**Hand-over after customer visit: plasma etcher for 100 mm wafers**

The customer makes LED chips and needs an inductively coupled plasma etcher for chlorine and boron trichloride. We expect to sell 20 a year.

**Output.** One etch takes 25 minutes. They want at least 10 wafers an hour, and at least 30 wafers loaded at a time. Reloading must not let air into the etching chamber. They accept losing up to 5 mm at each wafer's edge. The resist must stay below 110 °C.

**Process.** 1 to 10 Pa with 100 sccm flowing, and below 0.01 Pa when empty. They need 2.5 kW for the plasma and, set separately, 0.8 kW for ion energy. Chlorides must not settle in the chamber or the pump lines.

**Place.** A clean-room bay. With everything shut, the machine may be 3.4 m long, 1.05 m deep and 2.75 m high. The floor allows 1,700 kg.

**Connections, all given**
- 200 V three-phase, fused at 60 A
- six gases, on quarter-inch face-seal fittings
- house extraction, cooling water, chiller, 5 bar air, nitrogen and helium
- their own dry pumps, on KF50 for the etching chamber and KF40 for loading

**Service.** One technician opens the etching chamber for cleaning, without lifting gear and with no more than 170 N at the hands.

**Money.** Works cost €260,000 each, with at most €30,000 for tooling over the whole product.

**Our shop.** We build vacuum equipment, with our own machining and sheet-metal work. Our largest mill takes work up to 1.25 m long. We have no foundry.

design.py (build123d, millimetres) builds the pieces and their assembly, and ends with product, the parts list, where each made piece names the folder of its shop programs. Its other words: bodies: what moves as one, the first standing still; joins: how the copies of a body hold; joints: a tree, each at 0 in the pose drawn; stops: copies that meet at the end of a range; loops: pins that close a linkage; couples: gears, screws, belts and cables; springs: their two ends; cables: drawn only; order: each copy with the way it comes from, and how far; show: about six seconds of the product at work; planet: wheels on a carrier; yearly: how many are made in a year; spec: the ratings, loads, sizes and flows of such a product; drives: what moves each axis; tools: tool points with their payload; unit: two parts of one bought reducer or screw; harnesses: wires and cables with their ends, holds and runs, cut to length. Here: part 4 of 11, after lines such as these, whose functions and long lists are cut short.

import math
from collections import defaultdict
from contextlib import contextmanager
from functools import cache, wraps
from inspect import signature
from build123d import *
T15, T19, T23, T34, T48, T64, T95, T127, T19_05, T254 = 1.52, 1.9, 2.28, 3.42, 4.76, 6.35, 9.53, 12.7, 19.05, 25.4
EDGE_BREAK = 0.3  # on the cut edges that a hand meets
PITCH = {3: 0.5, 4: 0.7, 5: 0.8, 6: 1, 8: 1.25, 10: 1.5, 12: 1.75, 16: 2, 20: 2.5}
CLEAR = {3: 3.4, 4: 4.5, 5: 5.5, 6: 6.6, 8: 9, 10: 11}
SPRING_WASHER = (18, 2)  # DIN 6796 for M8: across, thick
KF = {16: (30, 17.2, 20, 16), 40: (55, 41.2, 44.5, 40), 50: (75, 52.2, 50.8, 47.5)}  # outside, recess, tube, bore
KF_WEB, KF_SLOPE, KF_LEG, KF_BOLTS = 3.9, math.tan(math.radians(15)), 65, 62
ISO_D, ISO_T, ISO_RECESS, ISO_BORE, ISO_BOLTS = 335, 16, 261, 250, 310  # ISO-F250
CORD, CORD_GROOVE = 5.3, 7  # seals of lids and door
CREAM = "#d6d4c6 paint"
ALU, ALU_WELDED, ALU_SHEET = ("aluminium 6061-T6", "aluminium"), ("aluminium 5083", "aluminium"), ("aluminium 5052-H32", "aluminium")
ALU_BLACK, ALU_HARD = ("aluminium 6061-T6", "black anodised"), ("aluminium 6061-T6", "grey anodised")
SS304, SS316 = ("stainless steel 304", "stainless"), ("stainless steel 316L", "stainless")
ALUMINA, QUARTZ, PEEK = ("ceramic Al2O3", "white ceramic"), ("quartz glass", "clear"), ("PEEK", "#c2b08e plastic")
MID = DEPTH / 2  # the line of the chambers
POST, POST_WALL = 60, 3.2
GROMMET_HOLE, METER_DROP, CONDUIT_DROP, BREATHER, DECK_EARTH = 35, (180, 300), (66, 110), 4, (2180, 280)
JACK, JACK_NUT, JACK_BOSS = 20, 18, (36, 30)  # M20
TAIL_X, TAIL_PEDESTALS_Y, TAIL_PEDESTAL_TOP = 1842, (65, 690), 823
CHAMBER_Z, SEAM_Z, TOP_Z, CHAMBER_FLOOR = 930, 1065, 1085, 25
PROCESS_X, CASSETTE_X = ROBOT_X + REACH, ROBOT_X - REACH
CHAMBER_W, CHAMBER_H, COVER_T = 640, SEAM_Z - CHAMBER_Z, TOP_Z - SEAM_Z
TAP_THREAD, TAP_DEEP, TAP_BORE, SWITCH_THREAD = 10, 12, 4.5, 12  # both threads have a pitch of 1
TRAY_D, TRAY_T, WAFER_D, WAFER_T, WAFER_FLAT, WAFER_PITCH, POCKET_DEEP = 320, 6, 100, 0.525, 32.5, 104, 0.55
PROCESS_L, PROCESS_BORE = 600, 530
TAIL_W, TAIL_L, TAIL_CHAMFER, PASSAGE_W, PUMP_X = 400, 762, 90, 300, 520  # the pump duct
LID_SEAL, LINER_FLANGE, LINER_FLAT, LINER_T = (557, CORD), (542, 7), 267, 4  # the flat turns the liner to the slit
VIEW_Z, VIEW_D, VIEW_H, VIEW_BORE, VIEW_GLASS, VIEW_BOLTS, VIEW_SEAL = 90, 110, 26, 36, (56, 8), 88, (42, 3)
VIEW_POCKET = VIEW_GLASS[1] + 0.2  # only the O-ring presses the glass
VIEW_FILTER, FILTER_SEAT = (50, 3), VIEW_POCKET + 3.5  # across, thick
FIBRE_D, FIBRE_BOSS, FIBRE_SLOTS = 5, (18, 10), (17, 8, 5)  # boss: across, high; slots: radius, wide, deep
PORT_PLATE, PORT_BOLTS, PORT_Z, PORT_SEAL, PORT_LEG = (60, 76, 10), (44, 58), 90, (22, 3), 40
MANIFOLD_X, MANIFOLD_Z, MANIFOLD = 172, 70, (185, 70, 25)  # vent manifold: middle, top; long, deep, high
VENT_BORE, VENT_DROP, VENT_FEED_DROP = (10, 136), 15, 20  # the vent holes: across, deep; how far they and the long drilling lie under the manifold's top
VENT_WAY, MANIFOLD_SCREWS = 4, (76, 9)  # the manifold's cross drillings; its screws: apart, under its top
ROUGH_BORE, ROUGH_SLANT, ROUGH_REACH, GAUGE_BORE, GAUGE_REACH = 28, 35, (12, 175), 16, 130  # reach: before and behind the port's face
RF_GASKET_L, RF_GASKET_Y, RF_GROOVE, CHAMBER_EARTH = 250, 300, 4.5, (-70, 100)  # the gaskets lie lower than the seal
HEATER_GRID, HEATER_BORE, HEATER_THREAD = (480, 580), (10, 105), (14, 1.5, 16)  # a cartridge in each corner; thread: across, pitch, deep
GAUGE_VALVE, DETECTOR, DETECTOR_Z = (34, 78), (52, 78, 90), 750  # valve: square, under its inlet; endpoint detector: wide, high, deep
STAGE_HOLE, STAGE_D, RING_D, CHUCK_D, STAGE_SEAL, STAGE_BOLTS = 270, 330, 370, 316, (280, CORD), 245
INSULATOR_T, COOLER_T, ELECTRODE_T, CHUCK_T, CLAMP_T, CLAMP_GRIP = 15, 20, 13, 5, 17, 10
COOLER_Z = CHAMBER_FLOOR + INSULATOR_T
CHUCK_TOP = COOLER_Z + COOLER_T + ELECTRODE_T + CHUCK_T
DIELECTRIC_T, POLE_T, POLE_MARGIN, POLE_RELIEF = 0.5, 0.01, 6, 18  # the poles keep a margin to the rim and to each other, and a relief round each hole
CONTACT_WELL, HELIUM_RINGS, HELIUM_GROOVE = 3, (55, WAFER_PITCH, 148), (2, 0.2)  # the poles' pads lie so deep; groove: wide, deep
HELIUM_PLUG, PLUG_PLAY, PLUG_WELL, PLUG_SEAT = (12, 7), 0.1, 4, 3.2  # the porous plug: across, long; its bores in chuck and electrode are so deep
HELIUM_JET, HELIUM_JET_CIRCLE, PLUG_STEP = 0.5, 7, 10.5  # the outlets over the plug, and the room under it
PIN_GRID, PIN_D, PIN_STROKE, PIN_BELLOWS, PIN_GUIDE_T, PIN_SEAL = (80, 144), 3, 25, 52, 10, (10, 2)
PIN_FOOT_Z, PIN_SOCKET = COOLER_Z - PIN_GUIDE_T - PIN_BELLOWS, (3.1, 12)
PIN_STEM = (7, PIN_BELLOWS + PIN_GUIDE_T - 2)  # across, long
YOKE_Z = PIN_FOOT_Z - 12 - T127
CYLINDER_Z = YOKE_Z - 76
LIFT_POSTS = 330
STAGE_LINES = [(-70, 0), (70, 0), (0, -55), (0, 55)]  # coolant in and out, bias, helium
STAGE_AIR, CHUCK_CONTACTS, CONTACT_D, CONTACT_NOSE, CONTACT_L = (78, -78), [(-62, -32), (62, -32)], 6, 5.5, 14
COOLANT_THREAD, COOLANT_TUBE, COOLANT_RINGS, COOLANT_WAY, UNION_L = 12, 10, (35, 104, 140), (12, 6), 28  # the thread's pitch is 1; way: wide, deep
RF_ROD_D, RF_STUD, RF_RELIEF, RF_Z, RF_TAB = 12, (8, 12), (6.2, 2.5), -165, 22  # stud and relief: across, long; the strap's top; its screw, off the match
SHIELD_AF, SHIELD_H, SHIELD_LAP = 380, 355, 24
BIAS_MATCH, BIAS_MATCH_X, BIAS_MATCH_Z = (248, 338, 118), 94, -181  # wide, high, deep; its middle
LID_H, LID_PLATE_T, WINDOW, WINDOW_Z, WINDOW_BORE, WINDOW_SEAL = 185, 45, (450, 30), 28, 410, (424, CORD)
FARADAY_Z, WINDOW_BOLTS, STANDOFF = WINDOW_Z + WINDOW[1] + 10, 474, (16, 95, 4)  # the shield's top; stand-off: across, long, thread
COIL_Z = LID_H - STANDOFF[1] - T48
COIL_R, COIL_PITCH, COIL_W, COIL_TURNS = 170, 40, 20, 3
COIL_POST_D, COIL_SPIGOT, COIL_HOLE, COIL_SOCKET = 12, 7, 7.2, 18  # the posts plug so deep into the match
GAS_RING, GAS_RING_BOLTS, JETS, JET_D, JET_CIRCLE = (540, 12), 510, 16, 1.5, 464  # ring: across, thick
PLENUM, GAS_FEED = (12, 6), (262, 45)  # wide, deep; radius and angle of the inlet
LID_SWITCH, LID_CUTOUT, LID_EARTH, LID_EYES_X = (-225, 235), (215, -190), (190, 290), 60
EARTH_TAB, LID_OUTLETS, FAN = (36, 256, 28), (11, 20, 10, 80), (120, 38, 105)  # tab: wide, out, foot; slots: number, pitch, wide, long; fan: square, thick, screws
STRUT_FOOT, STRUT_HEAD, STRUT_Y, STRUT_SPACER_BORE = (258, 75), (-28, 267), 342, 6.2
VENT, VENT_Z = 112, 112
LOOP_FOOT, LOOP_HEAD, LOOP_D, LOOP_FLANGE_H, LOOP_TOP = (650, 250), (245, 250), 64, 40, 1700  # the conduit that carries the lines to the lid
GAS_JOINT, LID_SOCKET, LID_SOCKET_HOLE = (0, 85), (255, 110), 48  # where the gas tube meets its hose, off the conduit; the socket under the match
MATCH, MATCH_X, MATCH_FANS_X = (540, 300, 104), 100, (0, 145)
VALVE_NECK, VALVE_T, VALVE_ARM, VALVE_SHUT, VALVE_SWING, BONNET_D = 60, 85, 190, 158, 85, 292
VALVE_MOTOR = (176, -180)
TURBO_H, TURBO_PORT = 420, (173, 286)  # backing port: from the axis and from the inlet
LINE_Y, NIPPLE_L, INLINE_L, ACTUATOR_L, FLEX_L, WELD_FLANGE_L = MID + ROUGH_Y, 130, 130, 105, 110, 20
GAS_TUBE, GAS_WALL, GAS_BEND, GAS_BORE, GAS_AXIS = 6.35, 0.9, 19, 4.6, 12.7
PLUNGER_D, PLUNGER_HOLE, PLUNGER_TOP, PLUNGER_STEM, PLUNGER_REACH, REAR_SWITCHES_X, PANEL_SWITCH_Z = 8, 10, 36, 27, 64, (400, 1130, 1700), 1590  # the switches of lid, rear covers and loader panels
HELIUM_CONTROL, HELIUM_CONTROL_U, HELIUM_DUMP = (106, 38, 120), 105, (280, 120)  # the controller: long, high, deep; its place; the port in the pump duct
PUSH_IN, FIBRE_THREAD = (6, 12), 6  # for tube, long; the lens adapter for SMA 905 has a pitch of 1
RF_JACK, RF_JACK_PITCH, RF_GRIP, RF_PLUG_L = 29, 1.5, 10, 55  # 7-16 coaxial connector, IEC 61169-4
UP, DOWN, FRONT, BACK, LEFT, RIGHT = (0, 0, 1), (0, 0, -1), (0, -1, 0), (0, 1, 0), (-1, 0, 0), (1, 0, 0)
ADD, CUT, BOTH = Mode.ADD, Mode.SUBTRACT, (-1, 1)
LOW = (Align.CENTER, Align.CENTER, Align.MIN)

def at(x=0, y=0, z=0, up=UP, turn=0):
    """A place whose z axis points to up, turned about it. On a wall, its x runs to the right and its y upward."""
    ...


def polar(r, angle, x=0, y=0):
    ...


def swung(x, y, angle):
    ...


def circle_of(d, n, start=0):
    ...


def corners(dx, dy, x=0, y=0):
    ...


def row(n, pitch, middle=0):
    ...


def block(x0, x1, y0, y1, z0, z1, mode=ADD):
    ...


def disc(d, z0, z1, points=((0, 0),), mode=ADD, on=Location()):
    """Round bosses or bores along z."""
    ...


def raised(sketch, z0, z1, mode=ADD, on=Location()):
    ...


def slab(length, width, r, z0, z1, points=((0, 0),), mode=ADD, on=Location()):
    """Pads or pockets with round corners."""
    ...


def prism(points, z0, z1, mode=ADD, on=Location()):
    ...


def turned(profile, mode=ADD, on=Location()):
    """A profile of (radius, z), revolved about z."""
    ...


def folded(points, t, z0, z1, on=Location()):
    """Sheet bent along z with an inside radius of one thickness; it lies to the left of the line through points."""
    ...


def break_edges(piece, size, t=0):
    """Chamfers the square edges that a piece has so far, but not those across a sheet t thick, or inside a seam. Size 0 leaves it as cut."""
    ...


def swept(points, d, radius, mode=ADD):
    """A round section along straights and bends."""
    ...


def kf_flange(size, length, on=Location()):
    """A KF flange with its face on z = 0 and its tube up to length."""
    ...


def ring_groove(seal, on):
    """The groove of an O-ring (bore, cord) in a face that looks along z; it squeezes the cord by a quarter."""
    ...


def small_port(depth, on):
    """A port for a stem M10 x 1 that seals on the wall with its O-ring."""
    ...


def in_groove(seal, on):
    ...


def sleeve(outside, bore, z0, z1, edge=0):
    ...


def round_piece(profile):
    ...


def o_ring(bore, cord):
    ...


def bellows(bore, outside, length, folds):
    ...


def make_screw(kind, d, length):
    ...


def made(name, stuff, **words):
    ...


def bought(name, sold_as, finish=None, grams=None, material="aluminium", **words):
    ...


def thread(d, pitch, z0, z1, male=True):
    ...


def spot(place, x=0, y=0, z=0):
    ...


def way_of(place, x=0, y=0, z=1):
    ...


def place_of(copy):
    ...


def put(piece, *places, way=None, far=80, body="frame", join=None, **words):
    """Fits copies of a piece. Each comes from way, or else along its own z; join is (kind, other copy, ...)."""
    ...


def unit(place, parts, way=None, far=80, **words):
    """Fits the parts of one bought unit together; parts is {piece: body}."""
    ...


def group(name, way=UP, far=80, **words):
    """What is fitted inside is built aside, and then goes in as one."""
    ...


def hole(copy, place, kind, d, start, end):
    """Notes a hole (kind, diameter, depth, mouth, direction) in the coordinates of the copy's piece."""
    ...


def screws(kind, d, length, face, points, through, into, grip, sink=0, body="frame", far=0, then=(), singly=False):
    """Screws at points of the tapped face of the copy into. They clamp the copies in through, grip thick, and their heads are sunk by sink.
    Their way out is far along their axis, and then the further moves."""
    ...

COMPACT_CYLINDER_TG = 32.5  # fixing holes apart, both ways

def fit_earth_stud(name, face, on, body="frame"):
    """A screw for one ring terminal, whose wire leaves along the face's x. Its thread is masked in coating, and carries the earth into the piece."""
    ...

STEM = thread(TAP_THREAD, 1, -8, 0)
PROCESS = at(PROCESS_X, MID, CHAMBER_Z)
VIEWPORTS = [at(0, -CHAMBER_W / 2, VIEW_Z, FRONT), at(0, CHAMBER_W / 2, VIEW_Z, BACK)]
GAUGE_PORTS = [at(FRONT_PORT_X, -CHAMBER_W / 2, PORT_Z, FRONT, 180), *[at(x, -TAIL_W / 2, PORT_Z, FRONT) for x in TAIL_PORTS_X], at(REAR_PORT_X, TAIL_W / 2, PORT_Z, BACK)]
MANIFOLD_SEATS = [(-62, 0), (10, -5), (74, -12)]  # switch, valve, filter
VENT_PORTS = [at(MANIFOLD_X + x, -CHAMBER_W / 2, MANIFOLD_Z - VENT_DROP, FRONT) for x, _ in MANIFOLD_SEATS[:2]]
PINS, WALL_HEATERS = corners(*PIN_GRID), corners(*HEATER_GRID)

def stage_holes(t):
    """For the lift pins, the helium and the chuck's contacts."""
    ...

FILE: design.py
@made("Electrode", ALU_HARD)
def make_electrode():
    with BuildPart() as electrode:
        disc(STAGE_D, 0, ELECTRODE_T - 5)
        disc(CHUCK_D, 0, ELECTRODE_T)
        stage_holes(ELECTRODE_T)
        disc(HELIUM_PLUG[0] + PLUG_PLAY, ELECTRODE_T - PLUG_SEAT, ELECTRODE_T, STAGE_LINES[3:], CUT)
        disc(PLUG_STEP, ELECTRODE_T - PLUG_SEAT - 1, ELECTRODE_T, STAGE_LINES[3:], CUT)  # it spreads the helium under the plug
    return electrode.part


def chuck_poles():
    """The two halves of the bipolar electrode, as they are printed; they keep clear of the lift pins and the helium."""
    with BuildSketch() as plan:
        Circle(CHUCK_D / 2 - POLE_MARGIN)
        Rectangle(POLE_MARGIN, CHUCK_D, mode=CUT)
        with Locations(*PINS, STAGE_LINES[3]):
            Circle(POLE_RELIEF / 2, mode=CUT)
    return plan.sketch


def helium_grooves():
    wide = HELIUM_GROOVE[0]
    with BuildSketch() as plan:
        for r in HELIUM_RINGS[::-1]:
            Circle(r + wide / 2)
            Circle(r - wide / 2, mode=CUT)
        for turn in (0, 90):
            Rectangle(wide, 2 * HELIUM_RINGS[-1], rotation=turn)
    return plan.sketch


@made("Chuck", ALUMINA)
def make_chuck():
    """Green sheets, fired in one with two poles of tungsten film, POLE_T thick and DIELECTRIC_T under the top; filled vias lead from each pole to a pad in its contact's well.
    At 1500 V it draws the tray down with 3.6 kPa, against 1 kPa of helium."""
    with BuildPart() as chuck:
        disc(CHUCK_D, 0, CHUCK_T)
        disc(PIN_D + 0.6, 0, CHUCK_T, PINS, CUT)
        disc(CONTACT_NOSE, 0, CONTACT_WELL, CHUCK_CONTACTS, CUT)  # the buried film is left out like a coat
        disc(HELIUM_PLUG[0] + PLUG_PLAY, 0, PLUG_WELL, STAGE_LINES[3:], CUT)
        disc(HELIUM_JET, 0, CHUCK_T, [(0, 0), *circle_of(HELIUM_JET_CIRCLE, 4)], CUT, at(*STAGE_LINES[3]))
        raised(helium_grooves(), CHUCK_T - HELIUM_GROOVE[1], CHUCK_T, CUT)
    return chuck.part


@bought("Helium plug", "porous alumina filter plug 12 x 7, pores 60 um, 40% open", "white ceramic", 1.9, "ceramic Al2O3")
def make_helium_plug():
    """It bridges the bond, and leaves the helium 1.2 of free path along the field: 0.9 Torr cm, too short to strike. 5 sccm pass it with 0.1 kPa."""
    return sleeve(HELIUM_PLUG[0], 0, 0, HELIUM_PLUG[1])


@bought("Chuck contact", "high-voltage spring contact 3 kV in a PEEK sleeve with silicone nose, stem M10 x 1 with O-ring", "#c2b08e plastic", 6, "PEEK", threads=STEM)
def make_chuck_contact():
    """Its nose, drawn pressed, fills the bore in the ceramic and seals on the pad all round the plunger: no gas lies between 1500 V and the electrode."""
    r, nose, reach = CONTACT_D / 2, CONTACT_NOSE / 2, COOLER_T + ELECTRODE_T
    tip = reach + CONTACT_WELL
    with BuildPart() as contact:
        turned([(0, -tip), (nose, -tip), (nose, 0.2 - reach), (r, 0.2 - reach), (r, -8), (5, -8), (5, CONTACT_L), (0, CONTACT_L)])
        prism(circle_of(16.2, 6), 0, 6)
    return contact.part


def straight_union(stem, hexagon, tube, bore):
    with BuildPart() as union:
        disc(stem, -8, UNION_L)
        prism(circle_of(hexagon, 6), 0, 7)
        disc(0.8 * hexagon, 7, UNION_L)
        prism(circle_of(hexagon, 6, 30), UNION_L - 15, UNION_L - 2)  # its nut
        disc(bore, -8, UNION_L, mode=CUT)
        disc(tube, UNION_L - 8, UNION_L, mode=CUT)
    return union.part


@bought("Tube union", "straight tube fitting 6.35, stem M10 x 1 with FKM O-ring, electropolished", "stainless", 26, "stainless steel 316L", threads=STEM)
def make_tube_union():
    return straight_union(TAP_THREAD, 16.2, GAS_TUBE, TAP_BORE)


@made("RF rod", ("copper", "silver"))
def make_rf_rod():
    """It is screwed into the cooling base with a bar through its cross hole."""
    r, stud, relief, low = RF_ROD_D / 2, RF_STUD[0] / 2, RF_RELIEF[0] / 2, RF_Z - COOLER_Z
    with BuildPart() as rod:
        turned([(0, low), (r, low), (r, 0), (relief, 0), (relief, RF_RELIEF[1]), (stud, RF_RELIEF[1]), (stud, RF_STUD[1] - 1), (stud - 1, RF_STUD[1]), (0, RF_STUD[1])])
        disc(4, -r, r, [(0, -25)], CUT, at(up=RIGHT))
    return rod.part


STRAP_ENDS = [STAGE_LINES[2], (0, RF_TAB - SHIELD_AF / 2)]


@made("RF strap", ("copper", "silver"))
def make_rf_strap():
    (_, rod), (_, match) = STRAP_ENDS
    with BuildPart() as strap:
        slab(25, rod - match + 18, 5, -T15, 0, [(0, (rod + match) / 2)])
    return strap.part


FOCUS_LEDGE, FOCUS_SEAT = COOLER_T + ELECTRODE_T - 4.5, CHUCK_TOP - COOLER_Z - 0.5
FOCUS_BORE = [(STAGE_D / 2 + 0.5, 0), (STAGE_D / 2 + 0.5, FOCUS_LEDGE), (CHUCK_D / 2 + 0.5, FOCUS_LEDGE), (CHUCK_D / 2 + 0.5, FOCUS_SEAT), (TRAY_D / 2 + 1, FOCUS_SEAT), (TRAY_D / 2 + 4, FOCUS_SEAT + TRAY_T + 0.5)]


@made("Focus ring", ALUMINA)
def make_focus_ring():
    return round_piece([*FOCUS_BORE, (RING_D / 2, FOCUS_BORE[-1][1]), (RING_D / 2, 0)])

@made("Stage clamp", PEEK)
def make_stage_clamp():
    r = STAGE_HOLE / 2 - 0.3
    return round_piece([(110, -CLAMP_T), (150, -CLAMP_T), (150, 0), (r, 0), (r, COOLER_Z), (110, COOLER_Z)])


@bought("Sprung screw M8x25", "socket cap screw M8 x 25 with captive conical washer 18 x 2, DIN 6900-5", "stainless", 19, "stainless steel 304", threads=thread(8, PITCH[8], SPRING_WASHER[1] - 25, 0))
def make_sprung_screw():
    """Its washer, drawn pressed flat, spreads the load on the plastic and follows it as it settles."""
    across, thick = SPRING_WASHER
    cap_screw = make_screw("Cap", 8, 25)
    with BuildPart() as screw:
        add(Pos(0, 0, thick) * cap_screw)
        disc(across, 0, thick)
    return screw.part


@made("Pin guide", SS316)
def make_pin_guide():
    with BuildPart() as guide:
        slab(48, 26, 12, -PIN_GUIDE_T, 0)
        disc(PIN_STEM[0] + 0.1, -PIN_GUIDE_T, 0, mode=CUT)
        ring_groove(PIN_SEAL, at())
    return guide.part


@bought("Pin guide seal", "ORING 10x2")
def make_pin_guide_seal():
    return o_ring(*PIN_SEAL)


@bought("Pin bellows", "edge-welded bellows 9 x 20, stroke 35", "stainless", 25, "stainless steel 316", flexible=True)
def make_pin_bellows():
    return bellows(9, 20, PIN_BELLOWS, 10)


@made("Pin holder", SS316)
def make_pin_holder():
    """Its carbon-coated stem runs in the guide. The four stems centre the lift and keep it from turning, and the ceramic pins touch nothing but the tray."""
    r, top, socket = PIN_STEM[0] / 2, PIN_STEM[1], PIN_SOCKET[0] / 2
    return round_piece([(0, -12), (12, -12), (12, 0), (r, 0), (r, top - 0.5), (r - 0.5, top), (socket, top), (socket, top - PIN_SOCKET[1]), (0, top - PIN_SOCKET[1])])


@made("Lift pin", ALUMINA)
def make_lift_pin():
    return sleeve(PIN_D, 0, PIN_STEM[1] - PIN_SOCKET[1], CHUCK_TOP - 1 - PIN_FOOT_Z)


@made("Pin yoke", PEEK)
def make_pin_yoke():
    """It insulates the bellows, which carry the bias, from the earthed cylinder."""
    with BuildPart() as yoke:
        disc(200, 0, T127)
        disc(36, 0, T127, STAGE_LINES, CUT)
    return yoke.part


@made("Lift plate", ALU)
def make_lift_plate():
    with BuildPart() as base:
        disc(LIFT_POSTS + 30, -T127, 0)
        disc(36, -T127, 0, STAGE_LINES, CUT)
        disc(60, -T127, 0, circle_of(220, 4, 45), CUT)
    return base.part


@made("Lift post", SS304)
def make_lift_post():
    return sleeve(16, 10, 0, -CYLINDER_Z)


def octagon(across):
    return circle_of(across / math.cos(math.pi / 8), 8, 22.5)


@made("Shield flange", ALU_SHEET)
def make_shield_flange(edge=EDGE_BREAK):
    with BuildPart() as flange:
        prism(octagon(SHIELD_AF + 44), -T48, 0)
        prism(octagon(SHIELD_AF - 12), -T48, 0, CUT)
        break_edges(flange, edge, T48)
    return flange.part


@made("Shield front", ALU_SHEET)
def make_shield_front():
    with BuildPart() as half:
        folded([(SHIELD_AF / 2, 0), *octagon(SHIELD_AF)[:4], (-SHIELD_AF / 2, 0)], T34, T19 - SHIELD_H, -T48)
        disc(56, 0, SHIELD_AF, [(0, RF_Z)], CUT, at(up=BACK))  # for the match's output
    return half.part


@made("Shield back", ALU_SHEET)
def make_shield_back():
    """It laps over the front half, and comes off to the rear to reach lift, unions, contacts and the screws of the match."""
    x = SHIELD_AF / 2 + T23
    with BuildPart() as half:
        folded([(x, -SHIELD_LAP), *octagon(2 * x)[:4], (-x, -SHIELD_LAP)], T23, -SHIELD_H, -T48)
    return half.part


SHIELD_GROMMETS = [*STAGE_LINES[:2], STAGE_LINES[3], STAGE_AIR]


@made("Shield floor", ALU_SHEET)
def make_shield_floor():
    with BuildPart() as floor:
        prism(octagon(SHIELD_AF), 0, T19)
        fillet(floor.edges().filter_by(Axis.Z), 2 * T34)
        disc(GROMMET_HOLE, 0, T19, SHIELD_GROMMETS, CUT)
        disc(12, 0, T19, STAGE_LINES[2:3], CUT)  # for the screw of the strap
    return floor.part


def jack_thread(mouth):
    return [{"male": True, "d": RF_JACK, "pitch": RF_JACK_PITCH, "from": spot(mouth, z=-RF_GRIP), "to": spot(mouth)}]


@bought("RF plug", "coaxial plug 7-16, straight, 50 ohm, clamp type", "nickel", 140, "brass C360", threads=thread(RF_JACK, RF_JACK_PITCH, -RF_GRIP, 0, False))
def make_rf_plug():
    r = RF_JACK / 2
    with BuildPart() as plug:
        turned([(0, 0), (r, 0), (r, -RF_GRIP), (16, -RF_GRIP), (16, 12), (12, 12), (12, 36), (10, 38), (9, RF_PLUG_L - RF_GRIP), (0, RF_PLUG_L - RF_GRIP)])
        prism(circle_of(36.9, 6), 0, 10)
    return plug.part


BIAS_JACK, CHUCK_SOCKET = at(70, -BIAS_MATCH[1] / 2 - 22, 50, FRONT), at(-60, -BIAS_MATCH[1] / 2 - 100, 70, FRONT)


@bought("Bias match", "automatic matching unit 13.56 MHz 1 kW, two motor-driven vacuum capacitors, 7-16 input, with chuck filter", "#b4b2b8 paint", 7500, threads=jack_thread(BIAS_JACK))
def make_bias_match():
    width, high, deep = BIAS_MATCH
    with BuildPart() as match:
        slab(width, high, 2, 0, deep)
        block(-100, 18, -high / 2 - 75, -high / 2, 20, deep - 8)  # chuck filter
        disc(14, -25, 0, on=CHUCK_SOCKET)
        disc(RF_JACK, -22, 0, on=BIAS_JACK)
        disc(7, deep, deep + 2, corners(width - 20, high - 20))
        x, y = -BIAS_MATCH_X, RF_Z - BIAS_MATCH_Z
        disc(44, -10, 0, [(x, y)])  # output bush, with the two leads of the chuck
        block(x - 12, x + 12, y - T15 - 10, y - T15, -RF_TAB - 9, -10)
    return match.part


@made("Tail beam", ("mild steel S235", "nickel"))
def make_tail_beam(edge=EDGE_BREAK):
    with BuildPart() as beam:
        block(-POST / 2, POST / 2, TAIL_PEDESTALS_Y[0] - MID - 30, TAIL_PEDESTALS_Y[1] - MID + 30, -T254, 0)
        break_edges(beam, edge)
        disc(JACK + 4, -T254, 0, [(0, y - MID) for y in TAIL_PEDESTALS_Y], CUT)
    return beam.part


@made("Viewport flange", ALU_BLACK)
def make_viewport_flange():
    r, glass, pane, bore = VIEW_D / 2, VIEW_GLASS[0] / 2 + 0.3, VIEW_FILTER[0] / 2 + 0.15, VIEW_BORE / 2
    return round_piece([(glass, 0), (r, 0), (r, VIEW_H - 2), (r - 2, VIEW_H), (30, VIEW_H), (bore, FILTER_SEAT + 1.5), (bore, FILTER_SEAT), (pane, FILTER_SEAT), (pane, VIEW_POCKET), (glass, VIEW_POCKET)])


@bought("Viewport filter", "UV-blocking long-pass filter glass 50 x 3, passes under 0.001% from 200 to 380 nm", "clear", 15, "glass")
def make_viewport_filter():
    """It is cemented in the flange, clear of the quartz, so that the port cannot be put together without it."""
    return sleeve(VIEW_FILTER[0], 0, -VIEW_FILTER[1], 0)


def fibre_flange_section():
    r, boss, top = VIEW_D / 2, FIBRE_BOSS[0] / 2, VIEW_H + FIBRE_BOSS[1]
    return [(0, 0), (r, 0), (r, VIEW_H - 2), (r - 2, VIEW_H), (boss, VIEW_H), (boss, top - 1), (boss - 1, top), (0, top)]


@made("Fibre flange", ALU_BLACK)
def make_fibre_flange():
    """The lens of the endpoint detector's fibre is screwed into its boss."""
    r, wide, deep = FIBRE_SLOTS
    with BuildPart() as flange:
        turned(fibre_flange_section())
        disc(VIEW_GLASS[0] + 0.6, 0, VIEW_POCKET, mode=CUT)
        disc(FIBRE_THREAD, 0, VIEW_H + FIBRE_BOSS[1], mode=CUT)
        with BuildSketch(Plane.XY.offset(VIEW_H)):
            for side in (0, 180):
                SlotArc(Edge.make_three_point_arc(*[polar(r, angle) for angle in row(3, 50, side)]), wide)
        extrude(amount=-deep, mode=CUT)
    return flange.part


@bought("Endpoint detector", "optical emission detector with fibre input, on its bracket, 24 V 3 W", CREAM, 420)
def make_endpoint_detector():
    wide, high, deep = DETECTOR
    with BuildPart() as detector:
        slab(wide, high, 2, -deep, 0, [(-wide / 2 - 2, 0)])
        slab(48, high + 8, 3, 0, 2, [(18, 0)])  # bracket
        disc(14, -high / 2 - 25, high / 2 + 10, [(-wide / 2 - 2, -deep / 3)], on=at(up=FRONT))  # sockets of the fibre and the cable
        slab(wide - 10, high - 16, 2, -0.5, 0, [(-wide / 2 - 4, 0)], CUT)  # flap over the settings
    return detector.part


@made("Viewport glass", QUARTZ)
def make_viewport_glass():
    return sleeve(VIEW_GLASS[0], 0, 0, VIEW_GLASS[1])


@bought("Viewport seal", "ORING 42x3")
def make_viewport_seal():
    return o_ring(*VIEW_SEAL)


def port_plate(bore):
    with BuildPart() as cover:
        slab(*PORT_PLATE[:2], 3, 0, PORT_PLATE[2])
        ring_groove(PORT_SEAL, at(up=DOWN))
        if bore:
            disc(bore, 0, PORT_PLATE[2], mode=CUT)
    return cover.part


@made("Gauge plate", SS304)
def make_gauge_plate():
    return port_plate(GAUGE_BORE)


@made("Switch plate", SS304)
def make_switch_plate():
    return port_plate(TAP_THREAD)


@made("Blank plate", SS304)
def make_blank_plate():
    return port_plate(0)


@bought("Port seal", "ORING 22x3")
def make_port_seal():
    return o_ring(*PORT_SEAL)


@bought("Gauge elbow", "weld elbow with one KF16 flange", "stainless", 70, "stainless steel 304")
def make_gauge_elbow():
    path = [(0, 0, 0), (0, 0, PORT_LEG), (0, PORT_LEG - 10, PORT_LEG)]
    with BuildPart() as elbow:
        swept(path, KF[16][2], 25)
        swept(path, KF[16][3], 25, CUT)
        kf_flange(16, 10, at(0, PORT_LEG, PORT_LEG, FRONT))
    return elbow.part


@bought("Gauge valve", "bellows angle valve with one KF16 flange and one weld end, air to open", "stainless", 390, "stainless steel 304")
def make_gauge_valve():
    """It shuts while the chamber is vented, so that the process gauge keeps its zero."""
    (side, drop), upright = GAUGE_VALVE, at(z=PORT_LEG, up=BACK)
    with BuildPart() as valve:
        disc(KF[16][2], 0, PORT_LEG)
        slab(side, side, 4, -drop, side / 2, on=upright)
        kf_flange(16, PORT_LEG - side / 2, at(0, PORT_LEG, PORT_LEG, FRONT))
        disc(11, -drop - 12, -drop, on=upright)  # air port
        disc(KF[16][3] - 1, 0, PORT_LEG, mode=CUT)
        disc(KF[16][3], -10, PORT_LEG, mode=CUT, on=upright)
    return valve.part


def gauge(d, neck, high):
    with BuildPart() as head:
        kf_flange(16, neck)
        turned([(0, neck), (d / 2 - 3, neck), (d / 2, neck + 3), (d / 2, high - 3), (d / 2 - 3, high), (7, high), (7, high + 12), (0, high + 12)])
    return head.part


@bought("Pirani gauge", "vacuum gauge KF16, Pirani, round head, 24 V 1 W", "#a3203a paint", 130)
def make_pirani_gauge():
    return gauge(38, 24, 100)


@bought("Duct gauge", "vacuum gauge KF16, miniature cold cathode, 24 V 2 W", "#a3203a paint", 110)
def make_duct_gauge():
    return gauge(24, 18, 62)


@bought("Process gauge", "capacitance gauge KF16, 1 mbar, heated 45 C", "white paint", 890)
def make_process_gauge():
    return gauge(82, 30, 128)


@bought("Pressure switch", "digital pressure switch 30 x 30, stainless diaphragm and stem M10 x 1 with FKM O-ring, 24 V", "white plastic", 45, "ABS", threads=thread(10, 1, -8, 0))
def make_pressure_switch():
    with BuildPart() as switch:
        disc(10, -8, 0)
        prism(circle_of(19.6, 6), 0, 8)  # the O-ring lies in its face
        slab(32, 32, 2, 8, 38)
        slab(24, 14, 1, 37, 38, [(0, 4)], CUT)
        disc(4, 38, 39, [(x, -10) for x in row(3, 9)])
    return switch.part


VENT_INLET = at(MANIFOLD_SEATS[2][0], MANIFOLD_SEATS[2][1] + 11, -MANIFOLD[2], DOWN)
VENT_PLUG = at(MANIFOLD[0] / 2, MANIFOLD_SEATS[2][1], -VENT_FEED_DROP, RIGHT)
VENT_RISER = (MANIFOLD_SEATS[1][0] + 8.5, MANIFOLD_SEATS[2][1])  # to the side port of the valve
VENT_OUTLETS = [(at(x, MANIFOLD[1] / 2, -VENT_DROP, BACK), MANIFOLD[1] / 2 - y + 3) for x, y in MANIFOLD_SEATS[:2]]  # mouth and depth
VENT_DRILLINGS = [(VENT_PLUG, MANIFOLD[0] / 2 - VENT_RISER[0] + 3), *VENT_OUTLETS]


@made("Vent manifold", SS316)
def make_vent_manifold():
    """Nitrogen enters filter and valve by their side ports and leaves them by their stems. The switch has its own hole into the chamber."""
    length, deep, high = MANIFOLD
    with BuildPart() as manifold:
        block(-length / 2, length / 2, -deep / 2, deep / 2, -high, 0)
        small_port(high, VENT_INLET)
        small_port(VENT_FEED_DROP + 2.5, at(*MANIFOLD_SEATS[2]))
        disc(TAP_BORE, -VENT_FEED_DROP - 2.5, 0, [VENT_RISER], CUT)
        for seat, (mouth, _) in zip(MANIFOLD_SEATS, VENT_OUTLETS):
            small_port(VENT_DROP + 2.5, at(*seat))
            ring_groove(PIN_SEAL, mouth)
        for mouth, depth in VENT_DRILLINGS:
            disc(VENT_WAY, -depth, 0, mode=CUT, on=mouth)
    return manifold.part


@bought("Switch stem", "long street elbow 150, stem M10 x 1 with FKM O-ring, port with a seal face", "stainless", 90, "stainless steel 316",
        threads=thread(10, 1, -8, 0) + [{"male": False, "d": 10, "pitch": 1, "from": [0, -11, 105], "to": [0, -1, 105]}])
def make_switch_stem():
    with BuildPart() as stem:
        disc(10, -8, 160)
        for z in (0, 40, 135, 158):
            prism(circle_of(22, 6), z, z + 14)
        block(-11, 11, -11, 11, 92, 118)
        disc(10, 1, 11, mode=CUT, on=at(z=105, up=FRONT))
        disc(TAP_BORE, -8, 108, mode=CUT)
    return stem.part


@bought("Vent valve", "diaphragm valve, air to open, cartridge M10 x 1 with side port and O-rings", "stainless", 260, "stainless steel 316", threads=thread(10, 1, -8, 0))
def make_vent_valve():
    return round_piece([(0, -8), (5, -8), (5, 0), (15, 0), (15, 22), (11, 22), (11, 32), (20, 32), (20, 68), (17, 71), (5, 71), (5, 84), (0, 84)])


@bought("Vent filter", "nitrogen filter 38 x 135, cartridge M10 x 1 with side port and O-rings", "white paint", 240, "stainless steel 316", threads=thread(10, 1, -8, 0))
def make_vent_filter():
    return round_piece([(0, -8), (5, -8), (5, 0), (15, 0), (15, 4), (10, 6), (10, 10), (19, 14), (19, 128), (16, 132), (0, 132)])


PENDULUM = "pendulum control valve ISO-F250, heated, geared stepper drive 24 V, flanges with O-ring grooves"
VALVE_FACES = [at(), at(z=-VALVE_NECK - VALVE_T, up=DOWN)]
VALVE_PIVOT = polar(-VALVE_ARM, VALVE_SHUT)
VALVE_PARK = polar(VALVE_ARM, VALVE_SHUT + VALVE_SWING, *VALVE_PIVOT)


def valve_plan(wall):
    """The room that the plate sweeps, with a wall round it."""
    r = BONNET_D / 2 - 12 + wall
    with BuildSketch() as plan:
        SlotArc(Edge.make_three_point_arc((0, 0), polar(VALVE_ARM, VALVE_SHUT + VALVE_SWING / 2, *VALVE_PIVOT), VALVE_PARK), 2 * r)
        with Locations(VALVE_PIVOT):
            Circle(60 + wall)
    return plan.sketch


@bought("Pendulum valve body", PENDULUM, "black anodised", 27200)
def make_pendulum_valve_body():
    low = -VALVE_NECK - VALVE_T
    with BuildPart() as body:
        raised(valve_plan(12), low, -VALVE_NECK)
        disc(ISO_D, low, -VALVE_NECK)
        disc(ISO_BORE + 20, -VALVE_NECK, 0)
        disc(ISO_D, -ISO_T, 0)
        raised(valve_plan(0), low + 30, low + 56, CUT)
        disc(ISO_BORE, low, 0, mode=CUT)
        disc(38, low - 22, low, [VALVE_PIVOT])
        block(VALVE_PIVOT[0] - 15, VALVE_PIVOT[0] + 15, VALVE_MOTOR[1], VALVE_PIVOT[1], low - 22, low)  # gear case
        slab(84, 84, 10, low - 180, low, [VALVE_MOTOR])  # drive
        disc(16, low - 200, low - 180, [(x, VALVE_MOTOR[1]) for x in row(2, 36, VALVE_MOTOR[0])])
        disc(20.2, low - 18, low + 70, [VALVE_PIVOT], CUT)
        for face in VALVE_FACES:
            ring_groove(STAGE_SEAL, face)
    return body.part


@bought("Pendulum plate", PENDULUM, "aluminium", 2400)
def make_pendulum_plate():
    low = -VALVE_NECK - VALVE_T
    with BuildPart() as pendulum:
        disc(ISO_BORE + 14, low + 30.2, low + 44)
        prism([swung(x, y, VALVE_SHUT) for x, y in ((0, 16), (-VALVE_ARM - 16, 16), (-VALVE_ARM - 16, -16), (0, -16))], low + 30.2, low + 44)
        disc(20, low - 17.8, low + 69.8, [VALVE_PIVOT])
    return pendulum.part


TURBO = "turbomolecular pump ISO-F250, 1900 l/s, backing KF40, with brushless motor 900 W for a separate controller"


@bought("Turbo pump case", TURBO, "stainless", 32900, "stainless steel 304")
def make_turbo_pump_case():
    port = at(TURBO_PORT[0], 0, TURBO_PORT[1], LEFT)
    with BuildPart() as case:
        turned([(129.5, 4.5), (ISO_RECESS / 2, 4.5), (ISO_RECESS / 2, 0), (ISO_D / 2, 0), (ISO_D / 2, ISO_T), (133.5, ISO_T), (133.5, TURBO_H / 2), (129.5, TURBO_H / 2)])
        turned([(0, TURBO_H / 2), (145, TURBO_H / 2), (145, TURBO_H - 60), (110, TURBO_H - 50), (110, TURBO_H), (0, TURBO_H)])  # foot, with the motor
        kf_flange(40, 40, port)
        disc(KF[40][3], 0, 60, mode=CUT, on=port)
        disc(30.2, TURBO_H / 2, TURBO_H - 40, mode=CUT)
    return case.part


@bought("Turbo pump rotor", TURBO, "aluminium", 5700)
def make_turbo_pump_rotor():
    with BuildPart() as rotor:
        turned([(0, 12), (52, 12), (52, TURBO_H / 2 - 0.2), (15, TURBO_H / 2 - 0.2), (15, TURBO_H - 40.2), (0, TURBO_H - 40.2)])
        with Locations(*[Rot(0, 0, 30 * k + z / 5) * Pos(86, 0, z) * Rot(40, 0, 0) for k in range(12) for z in (26, 76)]):  # the first rows of blades
            Box(80, 28, 1.5)
    return rotor.part


PUMP = PROCESS * at(PUMP_X)
ROUGH_X = PROCESS_L / 2 + KF_WEB + KF_LEG  # the two roughing lines, from the chamber's axis
BACKING_R, BACKING_ANGLE = TURBO_PORT[0] + FLEX_L + KF_LEG + 2 * KF_WEB, 150  # the backing valve; a bellows lies between it and the pump
TURBO_INLET = PUMP * at(z=-VALVE_NECK - VALVE_T, up=DOWN, turn=-BACKING_ANGLE)


def build_stage(chamber):
    floor, under, base = PROCESS * at(z=CHAMBER_FLOOR), PROCESS * at(up=DOWN), PROCESS * at(z=COOLER_Z)
    put("Stage seal", in_groove(STAGE_SEAL, floor), far=130)
    put("Stage insulator", floor, far=130)
    with group("stage", UP, 260):
        cooler = put("Cooling base", base)
        electrode = put("Electrode", base * Pos(0, 0, COOLER_T), join=("braze", cooler))  # brazed bare; then aged, finished on both faces and anodised
        put("Helium plug", PROCESS * at(*STAGE_LINES[3], CHUCK_TOP - CHUCK_T - PLUG_SEAT), join=("glue", electrode, "Chuck-1"))  # silicone fills the gap round its side
        put("Chuck", PROCESS * at(z=CHUCK_TOP - CHUCK_T), join=("glue", electrode))  # with silicone, which takes up the growth of the metal
        put("Stage seal", in_groove(STAGE_SEAL, base * at(up=DOWN)))
        for k, (x, y) in enumerate(PINS, 1):
            foot = PROCESS * at(x, y, PIN_FOOT_Z)
            with group(f"lift pin {k}", DOWN):
                guide = put("Pin guide", base * Pos(x, y))
                put("Pin bellows", foot, way=DOWN, join=("weld", guide))
                holder = put("Pin holder", foot, way=DOWN, body="pins")
                put("Lift pin", foot, far=110, body="pins", join=("glue", holder))
                put("Pin guide seal", in_groove(PIN_SEAL, base * Pos(x, y)))
            screws("Cap", 4, 20, base * at(x, y, up=DOWN), [(s * 17.5, 0) for s in BOTH], [guide], cooler, PIN_GUIDE_T)
        for piece, (x, y) in zip(["Bulkhead fitting"] * 2 + ["Tube union"] + ["Chuck contact"] * 2, SHIELD_GROMMETS[:3] + CHUCK_CONTACTS):
            put(piece, base * at(x, y, up=DOWN))
    clamp = put("Stage clamp", PROCESS, way=DOWN)
    screws("Sprung", 8, 25, base * at(up=DOWN), circle_of(STAGE_BOLTS, 6, 30), [clamp], cooler, CLAMP_GRIP, CLAMP_T + COOLER_Z - CLAMP_GRIP)  # their live heads lie deep in the plastic
    put("RF rod", base * Pos(*STAGE_LINES[2]), way=DOWN)
    hole(cooler, base * at(*STAGE_LINES[2], up=DOWN), "tapped", RF_STUD[0], 0, RF_STUD[1] + 4)
    seat = PROCESS * at(z=CYLINDER_Z, turn=45)
    with group("pin lift", DOWN):
        cylinder, rod = unit(seat, {"Compact cylinder body": "frame", "Compact cylinder rod": "pins"})
        yoke = put("Pin yoke", PROCESS * at(z=YOKE_Z), body="pins")
        screws("Sprung", 8, 25, PROCESS * at(z=YOKE_Z), [(0, 0)], [yoke], rod, T127, body="pins")
    for k, (x, y) in enumerate(PINS, 1):
        screws("Cap", 4, 20, PROCESS * at(x, y, YOKE_Z + T127, DOWN), [(0, 0)], [yoke], f"Pin holder-{k}", T127, body="pins")
    posts = circle_of(LIFT_POSTS, 4, 45)
    put("Lift post", *[PROCESS * at(x, y, CYLINDER_Z) for x, y in posts], way=DOWN)
    lift = put("Lift plate", PROCESS * at(z=CYLINDER_Z), way=DOWN)
    screws("Cap", 8, 140, under, posts, [lift], chamber, T127 - CYLINDER_Z - 9, 9)
    screws("Cap", 6, 22, seat * at(up=DOWN), corners(COMPACT_CYLINDER_TG, COMPACT_CYLINDER_TG), [lift], cylinder, T127)  # these are tightened last, where the stems have put the cylinder
    with group("stage shield", DOWN, 200):
        flange = put("Shield flange", PROCESS)
        front = put("Shield front", PROCESS * at(turn=180), way=DOWN, join=("weld", flange))
        bottom = put("Shield floor", PROCESS * at(z=-SHIELD_H), way=DOWN, join=("weld", front))
        put("Grommet", *[PROCESS * at(x, y, -SHIELD_H, DOWN) for x, y in SHIELD_GROMMETS], join=("snap", bottom))
        match = put("Bias match", PROCESS * at(BIAS_MATCH_X, -SHIELD_AF / 2, BIAS_MATCH_Z, FRONT))
        screws("Button", 4, 12, PROCESS * at(20, -SHIELD_AF / 2, BIAS_MATCH_Z, BACK), corners(60, 240), [front], match, T34, far=40, then=[(0, 30, 0), (0, 0, 400)])
        strap = put("RF strap", PROCESS * at(z=RF_Z), path=[[0, 30, 30], [0, 0, 200]])
        screws("Button", 5, 8, PROCESS * at(z=RF_Z - T15), STRAP_ENDS[1:], [strap], match, T15, far=200)
    screws("Cap", 5, 20, under, [polar(SHIELD_AF / 2 + 12, a) for a in (45, 135, 225, 315)], [flange], chamber, T48)
    screws("Button", 5, 8, PROCESS * at(*STRAP_ENDS[0], RF_Z, DOWN), [(0, 0)], [strap], "RF rod-1", T15, far=220)
    back = put("Shield back", PROCESS, path=[[0, 0, -7], [0, SHIELD_AF / 2 + SHIELD_LAP + 30, 0]])
    for s in BOTH:
        screws("Button", 4, 8, PROCESS * at(s * SHIELD_AF / 2, -SHIELD_LAP / 2, -SHIELD_H / 2, (s, 0, 0)), [(0, z) for z in row(2, 240)], [back], front, T23)


def fit_gauges(chamber):
    for port, flange, bolts in zip(VIEWPORTS, ("Viewport flange", "Fibre flange"), ((6, 0), (4, 45))):
        face = PROCESS * port
        put("Viewport seal", in_groove(VIEW_SEAL, face))
        put("Viewport glass", face * Pos(0, 0, VIEW_POCKET - VIEW_GLASS[1]))
        if flange == "Viewport flange":
            with group("viewport", way_of(face)):
                ring = put(flange, face)
                put("Viewport filter", face * Pos(0, 0, FILTER_SEAT), way=way_of(face, z=-1), join=("glue", ring))
        else:
            ring = put(flange, face)
        screws("Cap", 5, 35, face, circle_of(VIEW_BOLTS, *bolts), [ring], chamber, VIEW_H - 4, 4)
    for port, head in zip(GAUGE_PORTS, ("Pirani gauge", "Duct gauge", "Pressure switch", None, "Process gauge")):
        face = PROCESS * port
        outside, piece = face * Pos(0, 0, PORT_PLATE[2]), {"Pressure switch": "Switch plate", None: "Blank plate"}.get(head, "Gauge plate")
        with group(f"{head or 'spare'} port".lower(), way_of(face)):
            cover = put(piece, face)
            if piece == "Gauge plate":
                elbow = put("Gauge valve" if head == "Process gauge" else "Gauge elbow", outside, join=("weld", cover))
            put("Port seal", in_groove(PORT_SEAL, face * at(up=DOWN)))
        screws("Cap", 5, 20, face, corners(*PORT_BOLTS), [cover], chamber, PORT_PLATE[2])
        if piece == "Gauge plate":
            kf_fit(16, outside * at(0, PORT_LEG, PORT_LEG, BACK), elbow, head)
        elif head:
            put(head, outside)
    top = PROCESS * at(MANIFOLD_X, -(CHAMBER_W + MANIFOLD[1]) / 2, MANIFOLD_Z)
    with group("vent manifold", FRONT):
        manifold = put("Vent manifold", top)
        screws("Button", 5, 8, top * VENT_PLUG, [(0, 0)], [], manifold, 0)  # the plug, with thread sealant
        put("Tube union", top * VENT_INLET)
        put("Pin guide seal", *[in_groove(PIN_SEAL, PROCESS * port * at(up=DOWN)) for port in VENT_PORTS])
        for piece, (x, y) in zip(("Switch stem", "Vent valve", "Vent filter"), MANIFOLD_SEATS):
            put(piece, top * Pos(x, y))
        put("Pressure switch", place_of("Switch stem-1") * at(0, -11, 105, FRONT))
    screws("Cap", 6, 50, top * at(0, MANIFOLD[1] / 2, -MANIFOLD_SCREWS[1], FRONT), [(x, 0) for x in row(2, MANIFOLD_SCREWS[0])], [manifold], chamber, 38, MANIFOLD[1] - 38)

def build_process_chamber():
    chamber = put("Process chamber", PROCESS)
    put("Wall heater", *[PROCESS * at(x, y, up=DOWN) for x, y in WALL_HEATERS], far=HEATER_BORE[1])
    put("Tube union", PROCESS * at(*HELIUM_DUMP, up=DOWN), far=20)
    build_stage(chamber)
    seam, top = PROCESS * at(z=CHAMBER_H), PROCESS * at(z=TOP_Z - CHAMBER_Z)
    put("Top plate seal", seam * Pos(0, 0, -CORD / 4))
    cover = put("Top plate", seam)
    half = [(-270, 200), (-150, 295), (150, 295), (270, 230), (520, 184), (700, 100)]
    screws("Cap", 8, 30, seam, [(x, s * y) for x, y in half for s in BOTH], [cover], chamber, COVER_T - 9, 9)
    put("Focus ring", PROCESS * at(z=COOLER_Z), far=130, join=("rests", "Stage insulator-1"))
    put("Liner spring", PROCESS, join=("rests", put("Liner", PROCESS, far=140, join=("rests", cover))))
    put("Lid seal", in_groove(LID_SEAL, top), join=("snap", cover))  # it is pushed through the mouth of its dovetail groove
    for s in BOTH:
        put("RF gasket", top * at(0, s * RF_GASKET_Y, CORD / 2 - RF_GROOVE, RIGHT), way=UP, join=("glue", cover))
        anchor = put("Strut anchor", top * at(STRUT_FOOT[0], s * (CHAMBER_W + T95) / 2, STRUT_FOOT[1], FRONT), way=(0, s, 0))
        screws("Cap", 6, 22, top * at(STRUT_FOOT[0] + 5, s * CHAMBER_W / 2, -48, (0, s, 0)), corners(44, 26), [anchor], chamber, T95)
    fit_gauges(chamber)
    beam = put("Tail beam", at(TAIL_X, MID, CHAMBER_Z), way=DOWN)
    screws("Cap", 8, 30, at(TAIL_X, MID, CHAMBER_Z, DOWN), [(0, y) for y in row(2, 180)], [beam], chamber, T254 - 9, 9)
    fit_earth_stud("chamber", PROCESS * at(TAIL_L, *CHAMBER_EARTH, RIGHT, 180), chamber)
    fit_earth_stud("chamber to lid", PROCESS * at(TAIL_L, -CHAMBER_EARTH[0], CHAMBER_EARTH[1], RIGHT), chamber)
    hang_roughing_lines()
    with group("pump stack", DOWN, 500):
        valve = unit(PUMP, {"Pendulum valve body": "frame", "Pendulum plate": "pendulum"})[0]
        put("Stage seal", *[in_groove(STAGE_SEAL, PUMP * face) for face in VALVE_FACES])  # one size of spare serves stage and valve
        case = unit(TURBO_INLET, {"Turbo pump case": "frame", "Turbo pump rotor": "rotor"}, far=220)[0]
        screws("Hex", 10, 30, PUMP * at(z=-VALVE_NECK - VALVE_T, up=DOWN), circle_of(ISO_BOLTS, 12, 15), [case], valve, ISO_T, singly=True)
    screws("Hex", 10, 30, PUMP * at(up=DOWN), circle_of(ISO_BOLTS, 12, 15), [valve], chamber, ISO_T, singly=True)
    flex = kf_fit(40, TURBO_INLET * at(TURBO_PORT[0], 0, TURBO_PORT[1], RIGHT), "Turbo pump case-1", "Flexible coupling")
    kf_fit(40, place_of(flex) * at(z=FLEX_L), flex, "Angle valve", at(up=DOWN) * VALVE_OUT.inverse())


# ======================================================================== source lid; z = 0 on the chamber's top
LID = at(PROCESS_X, MID, TOP_Z)
LID_INLET = at(*polar(*GAS_FEED), LID_PLATE_T)


@made("Lid plate", ALU_HARD)
def make_lid_plate():
    """Its edges and the lands of RF gaskets, gas ring and shield are left bare."""
    with BuildPart() as lid:
        Box(PROCESS_L - 2 * T95, CHAMBER_W - 2 * T95, LID_PLATE_T, align=LOW)
        disc(WINDOW_BORE, 0, LID_PLATE_T, mode=CUT)
        disc(WINDOW[0] + 1, WINDOW_Z, LID_PLATE_T, mode=CUT)
        ring_groove(WINDOW_SEAL, at(z=WINDOW_Z))
        disc(GAS_RING[0] + 0.4, 0, GAS_RING[1], mode=CUT)
        with BuildSketch():  # the plenum over the gas ring, and the branch to its inlet
            Circle((JET_CIRCLE + PLENUM[0]) / 2)
            Circle((JET_CIRCLE - PLENUM[0]) / 2, mode=CUT)
            SlotCenterPoint(polar((JET_CIRCLE / 2 + GAS_FEED[0]) / 2, GAS_FEED[1]), polar(*GAS_FEED), PLENUM[0] - 2)
        extrude(amount=GAS_RING[1] + PLENUM[1], mode=CUT)
        small_port(LID_PLATE_T, LID_INLET)
        disc(PLUNGER_HOLE, 0, LID_PLATE_T, [LID_SWITCH], CUT)
        disc(SWITCH_THREAD, LID_PLATE_T - TAP_DEEP, LID_PLATE_T, [LID_SWITCH], CUT)
    return lid.part


GAS_RING_SCREWS = circle_of(GAS_RING_BOLTS, 6, GAS_FEED[1] - 30)


@made("Gas ring", ALU_HARD)
def make_gas_ring():
    """It is drawn up from the air side. A seal round each screw keeps screw and blind hole out of the vacuum, and the plasma sees no fastener."""
    with BuildPart() as ring:
        disc(GAS_RING[0], 0, GAS_RING[1])
        disc(WINDOW_BORE, 0, GAS_RING[1], mode=CUT)
        disc(JET_D, 0, GAS_RING[1], circle_of(JET_CIRCLE, JETS, 180 / JETS), CUT)
        for x, y in GAS_RING_SCREWS:
            ring_groove(PIN_SEAL, at(x, y, GAS_RING[1]))
    return ring.part


@bought("Window seal", "ORING 424x5.3")
def make_window_seal():
    return o_ring(*WINDOW_SEAL)


@made("Window", ALUMINA)
def make_window():
    return sleeve(WINDOW[0], 0, 0, WINDOW[1])


@made("Window clamp", PEEK)
def make_window_clamp():
    r, lip, top = WINDOW[0] / 2, WINDOW_Z + WINDOW[1] - LID_PLATE_T, FARADAY_Z - T15 - LID_PLATE_T
    return round_piece([(r + 0.5, 0), (r + 24, 0), (r + 24, top), (r - 10, top), (r - 10, lip), (r + 0.5, lip)])


COIL_ENDS = [(COIL_R, 0), (COIL_R - COIL_TURNS * COIL_PITCH, 0)]
COIL_HANGERS = [*[(k * COIL_PITCH - COIL_R, 0) for k in range(COIL_TURNS)], *[(COIL_R - k * COIL_PITCH, 0) for k in range(1, COIL_TURNS)],  # at each half turn, and next to both ends
                polar(COIL_R, 14), polar(COIL_ENDS[1][0] + COIL_PITCH / 2, -35, -COIL_PITCH / 2)]


@bought("Coil standoff", "ceramic RF stand-off 16 x 95, glazed steatite, brass stud M4 x 4.5 and insert M4", "white ceramic", 54, "ceramic steatite", threads=thread(STANDOFF[2], PITCH[STANDOFF[2]], -4.5, 0))
def make_coil_standoff():
    """The coil hangs on them from the roof. Only air lies under it: 15 from its screws' round heads to the shield, 0.85 kV/mm at 12.7 kV."""
    across, long, stud = STANDOFF
    return round_piece([(0, -4.5), (stud / 2, -4.5), (stud / 2, 0), (across / 2, 0), (across / 2, long), (0, long)])


@made("Faraday shield", ALU_SHEET)
def make_faraday_shield():
    """Its four tabs lie on the window clamp: two under its screws, and two go on down to the lid plate, and earth it. Field and cooling air pass its slots."""
    wide, out, foot = EARTH_TAB
    low = LID_PLATE_T + T15 - FARADAY_Z
    with BuildPart() as shield:
        with BuildSketch():
            Circle(WINDOW_BORE / 2)
            Rectangle(WINDOW_BOLTS + 24, wide)
        extrude(amount=T15)
        folded([(-out - foot, low), (-out, low), (-out, 0), (out, 0), (out, low), (out + foot, low)], T15, -wide / 2, wide / 2, at(up=RIGHT))
        with BuildSketch():
            with PolarLocations(135, 16, 11.25):
                SlotOverall(190, 10)
            with Locations(*[Rot(0, 0, 22.5 * k) * Pos(165, 0) for k in range(16) if k % 4]):
                SlotOverall(130, 10)
        extrude(amount=T15, mode=CUT)
    return shield.part


@made("Coil", ("copper", "silver"))
def make_coil():  # a flat spiral of half circles
    with BuildPart() as coil:
        with BuildSketch():
            for k in range(2 * COIL_TURNS):
                r, x, side = COIL_R - k * COIL_PITCH / 2, -(k % 2) * COIL_PITCH / 2, (-1) ** k
                SlotArc(Edge.make_three_point_arc((x + r, 0), (x, side * r), (x - r, 0)), COIL_W)
        extrude(amount=T48)
        disc(COIL_HOLE, 0, T48, COIL_ENDS, CUT)
    return coil.part


@made("Coil post", ("copper", "silver"))
def make_coil_post():
    r, top = COIL_POST_D / 2, LID_H + COIL_SOCKET - COIL_Z
    return round_piece([(0, 0.5 - T48), (COIL_SPIGOT / 2, 0.5 - T48), (COIL_SPIGOT / 2, 0), (r, 0), (r, top - 2), (r - 1, top), (0, top)])


def lid_wall(length, vents=()):
    with BuildPart() as wall:
        block(-length / 2, length / 2, 1, LID_H, 0, T95)
        if vents:
            slab(VENT - 12, VENT - 12, 28, 0, T95, [(x, VENT_Z) for x in vents], CUT)
    return wall.part


REAR_VENTS, LEFT_VENTS = (215,), (-200, 200)


@made("Lid front wall", ALU)
def make_lid_front_wall():
    return lid_wall(PROCESS_L - 2 * T95)


@made("Lid rear wall", ALU)
def make_lid_rear_wall():
    return lid_wall(PROCESS_L - 2 * T95, REAR_VENTS)


@made("Lid left wall", ALU)
def make_lid_left_wall():
    return lid_wall(CHAMBER_W, LEFT_VENTS)


@made("Lid hinge wall", ALU)
def make_lid_hinge_wall():
    """The cooling air leaves by its slots."""
    (n, pitch, wide, long), blank = LID_OUTLETS, lid_wall(CHAMBER_W)
    with BuildPart() as wall:
        add(blank)
        with BuildSketch():
            with Locations(*[(x, VENT_Z) for x in row(n, pitch)]):
                SlotOverall(long, wide, rotation=90)
        extrude(amount=T95, mode=CUT)
    return wall.part


@made("Lid roof", ALU_SHEET)
def make_lid_roof(edge=EDGE_BREAK):
    with BuildPart() as roof:
        Box(PROCESS_L, CHAMBER_W, T48, align=LOW)
        break_edges(roof, edge, T48)
        disc(60, 0, T48, COIL_ENDS, CUT)  # the match's air passes here too
        disc(LOOP_D - 8, 0, T48, [LOOP_HEAD], CUT)
        disc(LID_SOCKET_HOLE, 0, T48, [LID_SOCKET], CUT)
        slab(CLEAR[6], T95 + CLEAR[6], 3, 0, T48, [(LID_EYES_X, y) for y in row(2, CHAMBER_W)], CUT)  # notches for the eyes
    return roof.part


@bought("Vent screen", "shielding vent screen 112 square, wire mesh in a frame", "grey steel", 60, "stainless steel 304")
def make_vent_screen():
    with BuildPart() as screen:
        slab(VENT + 6, VENT + 6, 4, 0, 2)
        slab(VENT - 10, VENT - 10, 28, 1, 2, mode=CUT)
        for x in row(13, 7):
            half = min(46, 74 - abs(x))
            block(x - 2, x + 2, -half, half, 0, 2, CUT)
    return screen.part


MATCH_REAR = at(0, MATCH[1] / 2, MATCH[2] / 2, BACK)
SOURCE_JACK = MATCH_REAR * Pos(220, 15, 30)


@bought("Source match", "automatic matching unit 13.56 MHz 3 kW, two motor-driven vacuum capacitors, two fans, 7-16 input, outlet for the coil's fans and switches", "aluminium", 9300,
        threads=jack_thread(SOURCE_JACK))
def make_source_match():
    (length, width, high), blower = MATCH, fan(92, 25)
    front = at(0, -width / 2, high / 2 + 2, FRONT)
    with BuildPart() as match:
        slab(length, width, 3, 0, high)
        block(-length / 2, 170, -width / 2 - 18, width / 2 + 18, 0, 3)  # feet
        outputs = [(x - MATCH_X, y) for x, y in COIL_ENDS]
        disc(40, -12, 0, outputs)  # insulated sockets with louvre contacts
        disc(COIL_POST_D, -12, COIL_SOCKET + 2, outputs, CUT)
        disc(6, -3, 0, [(x, z) for middle in (-110, 110) for x in row(9, 13, middle) for z in row(4, 13)], CUT, MATCH_REAR)
        disc(RF_JACK, -30, 0, on=SOURCE_JACK)
        disc(86, -6, 0, [(x, 0) for x in MATCH_FANS_X], CUT, front)
        for x in MATCH_FANS_X:
            add(front * Pos(x, 0) * blower)
            disc(7, 25, 28, corners(82.5, 82.5, x), on=front)  # screw heads
        for r in (12, 21, 30, 39):  # outlet grille
            turned([(r, -3), (r + 5, -3), (r + 5, 0), (r, 0)], CUT, at(-length / 2, -60, high / 2, LEFT))
    return match.part
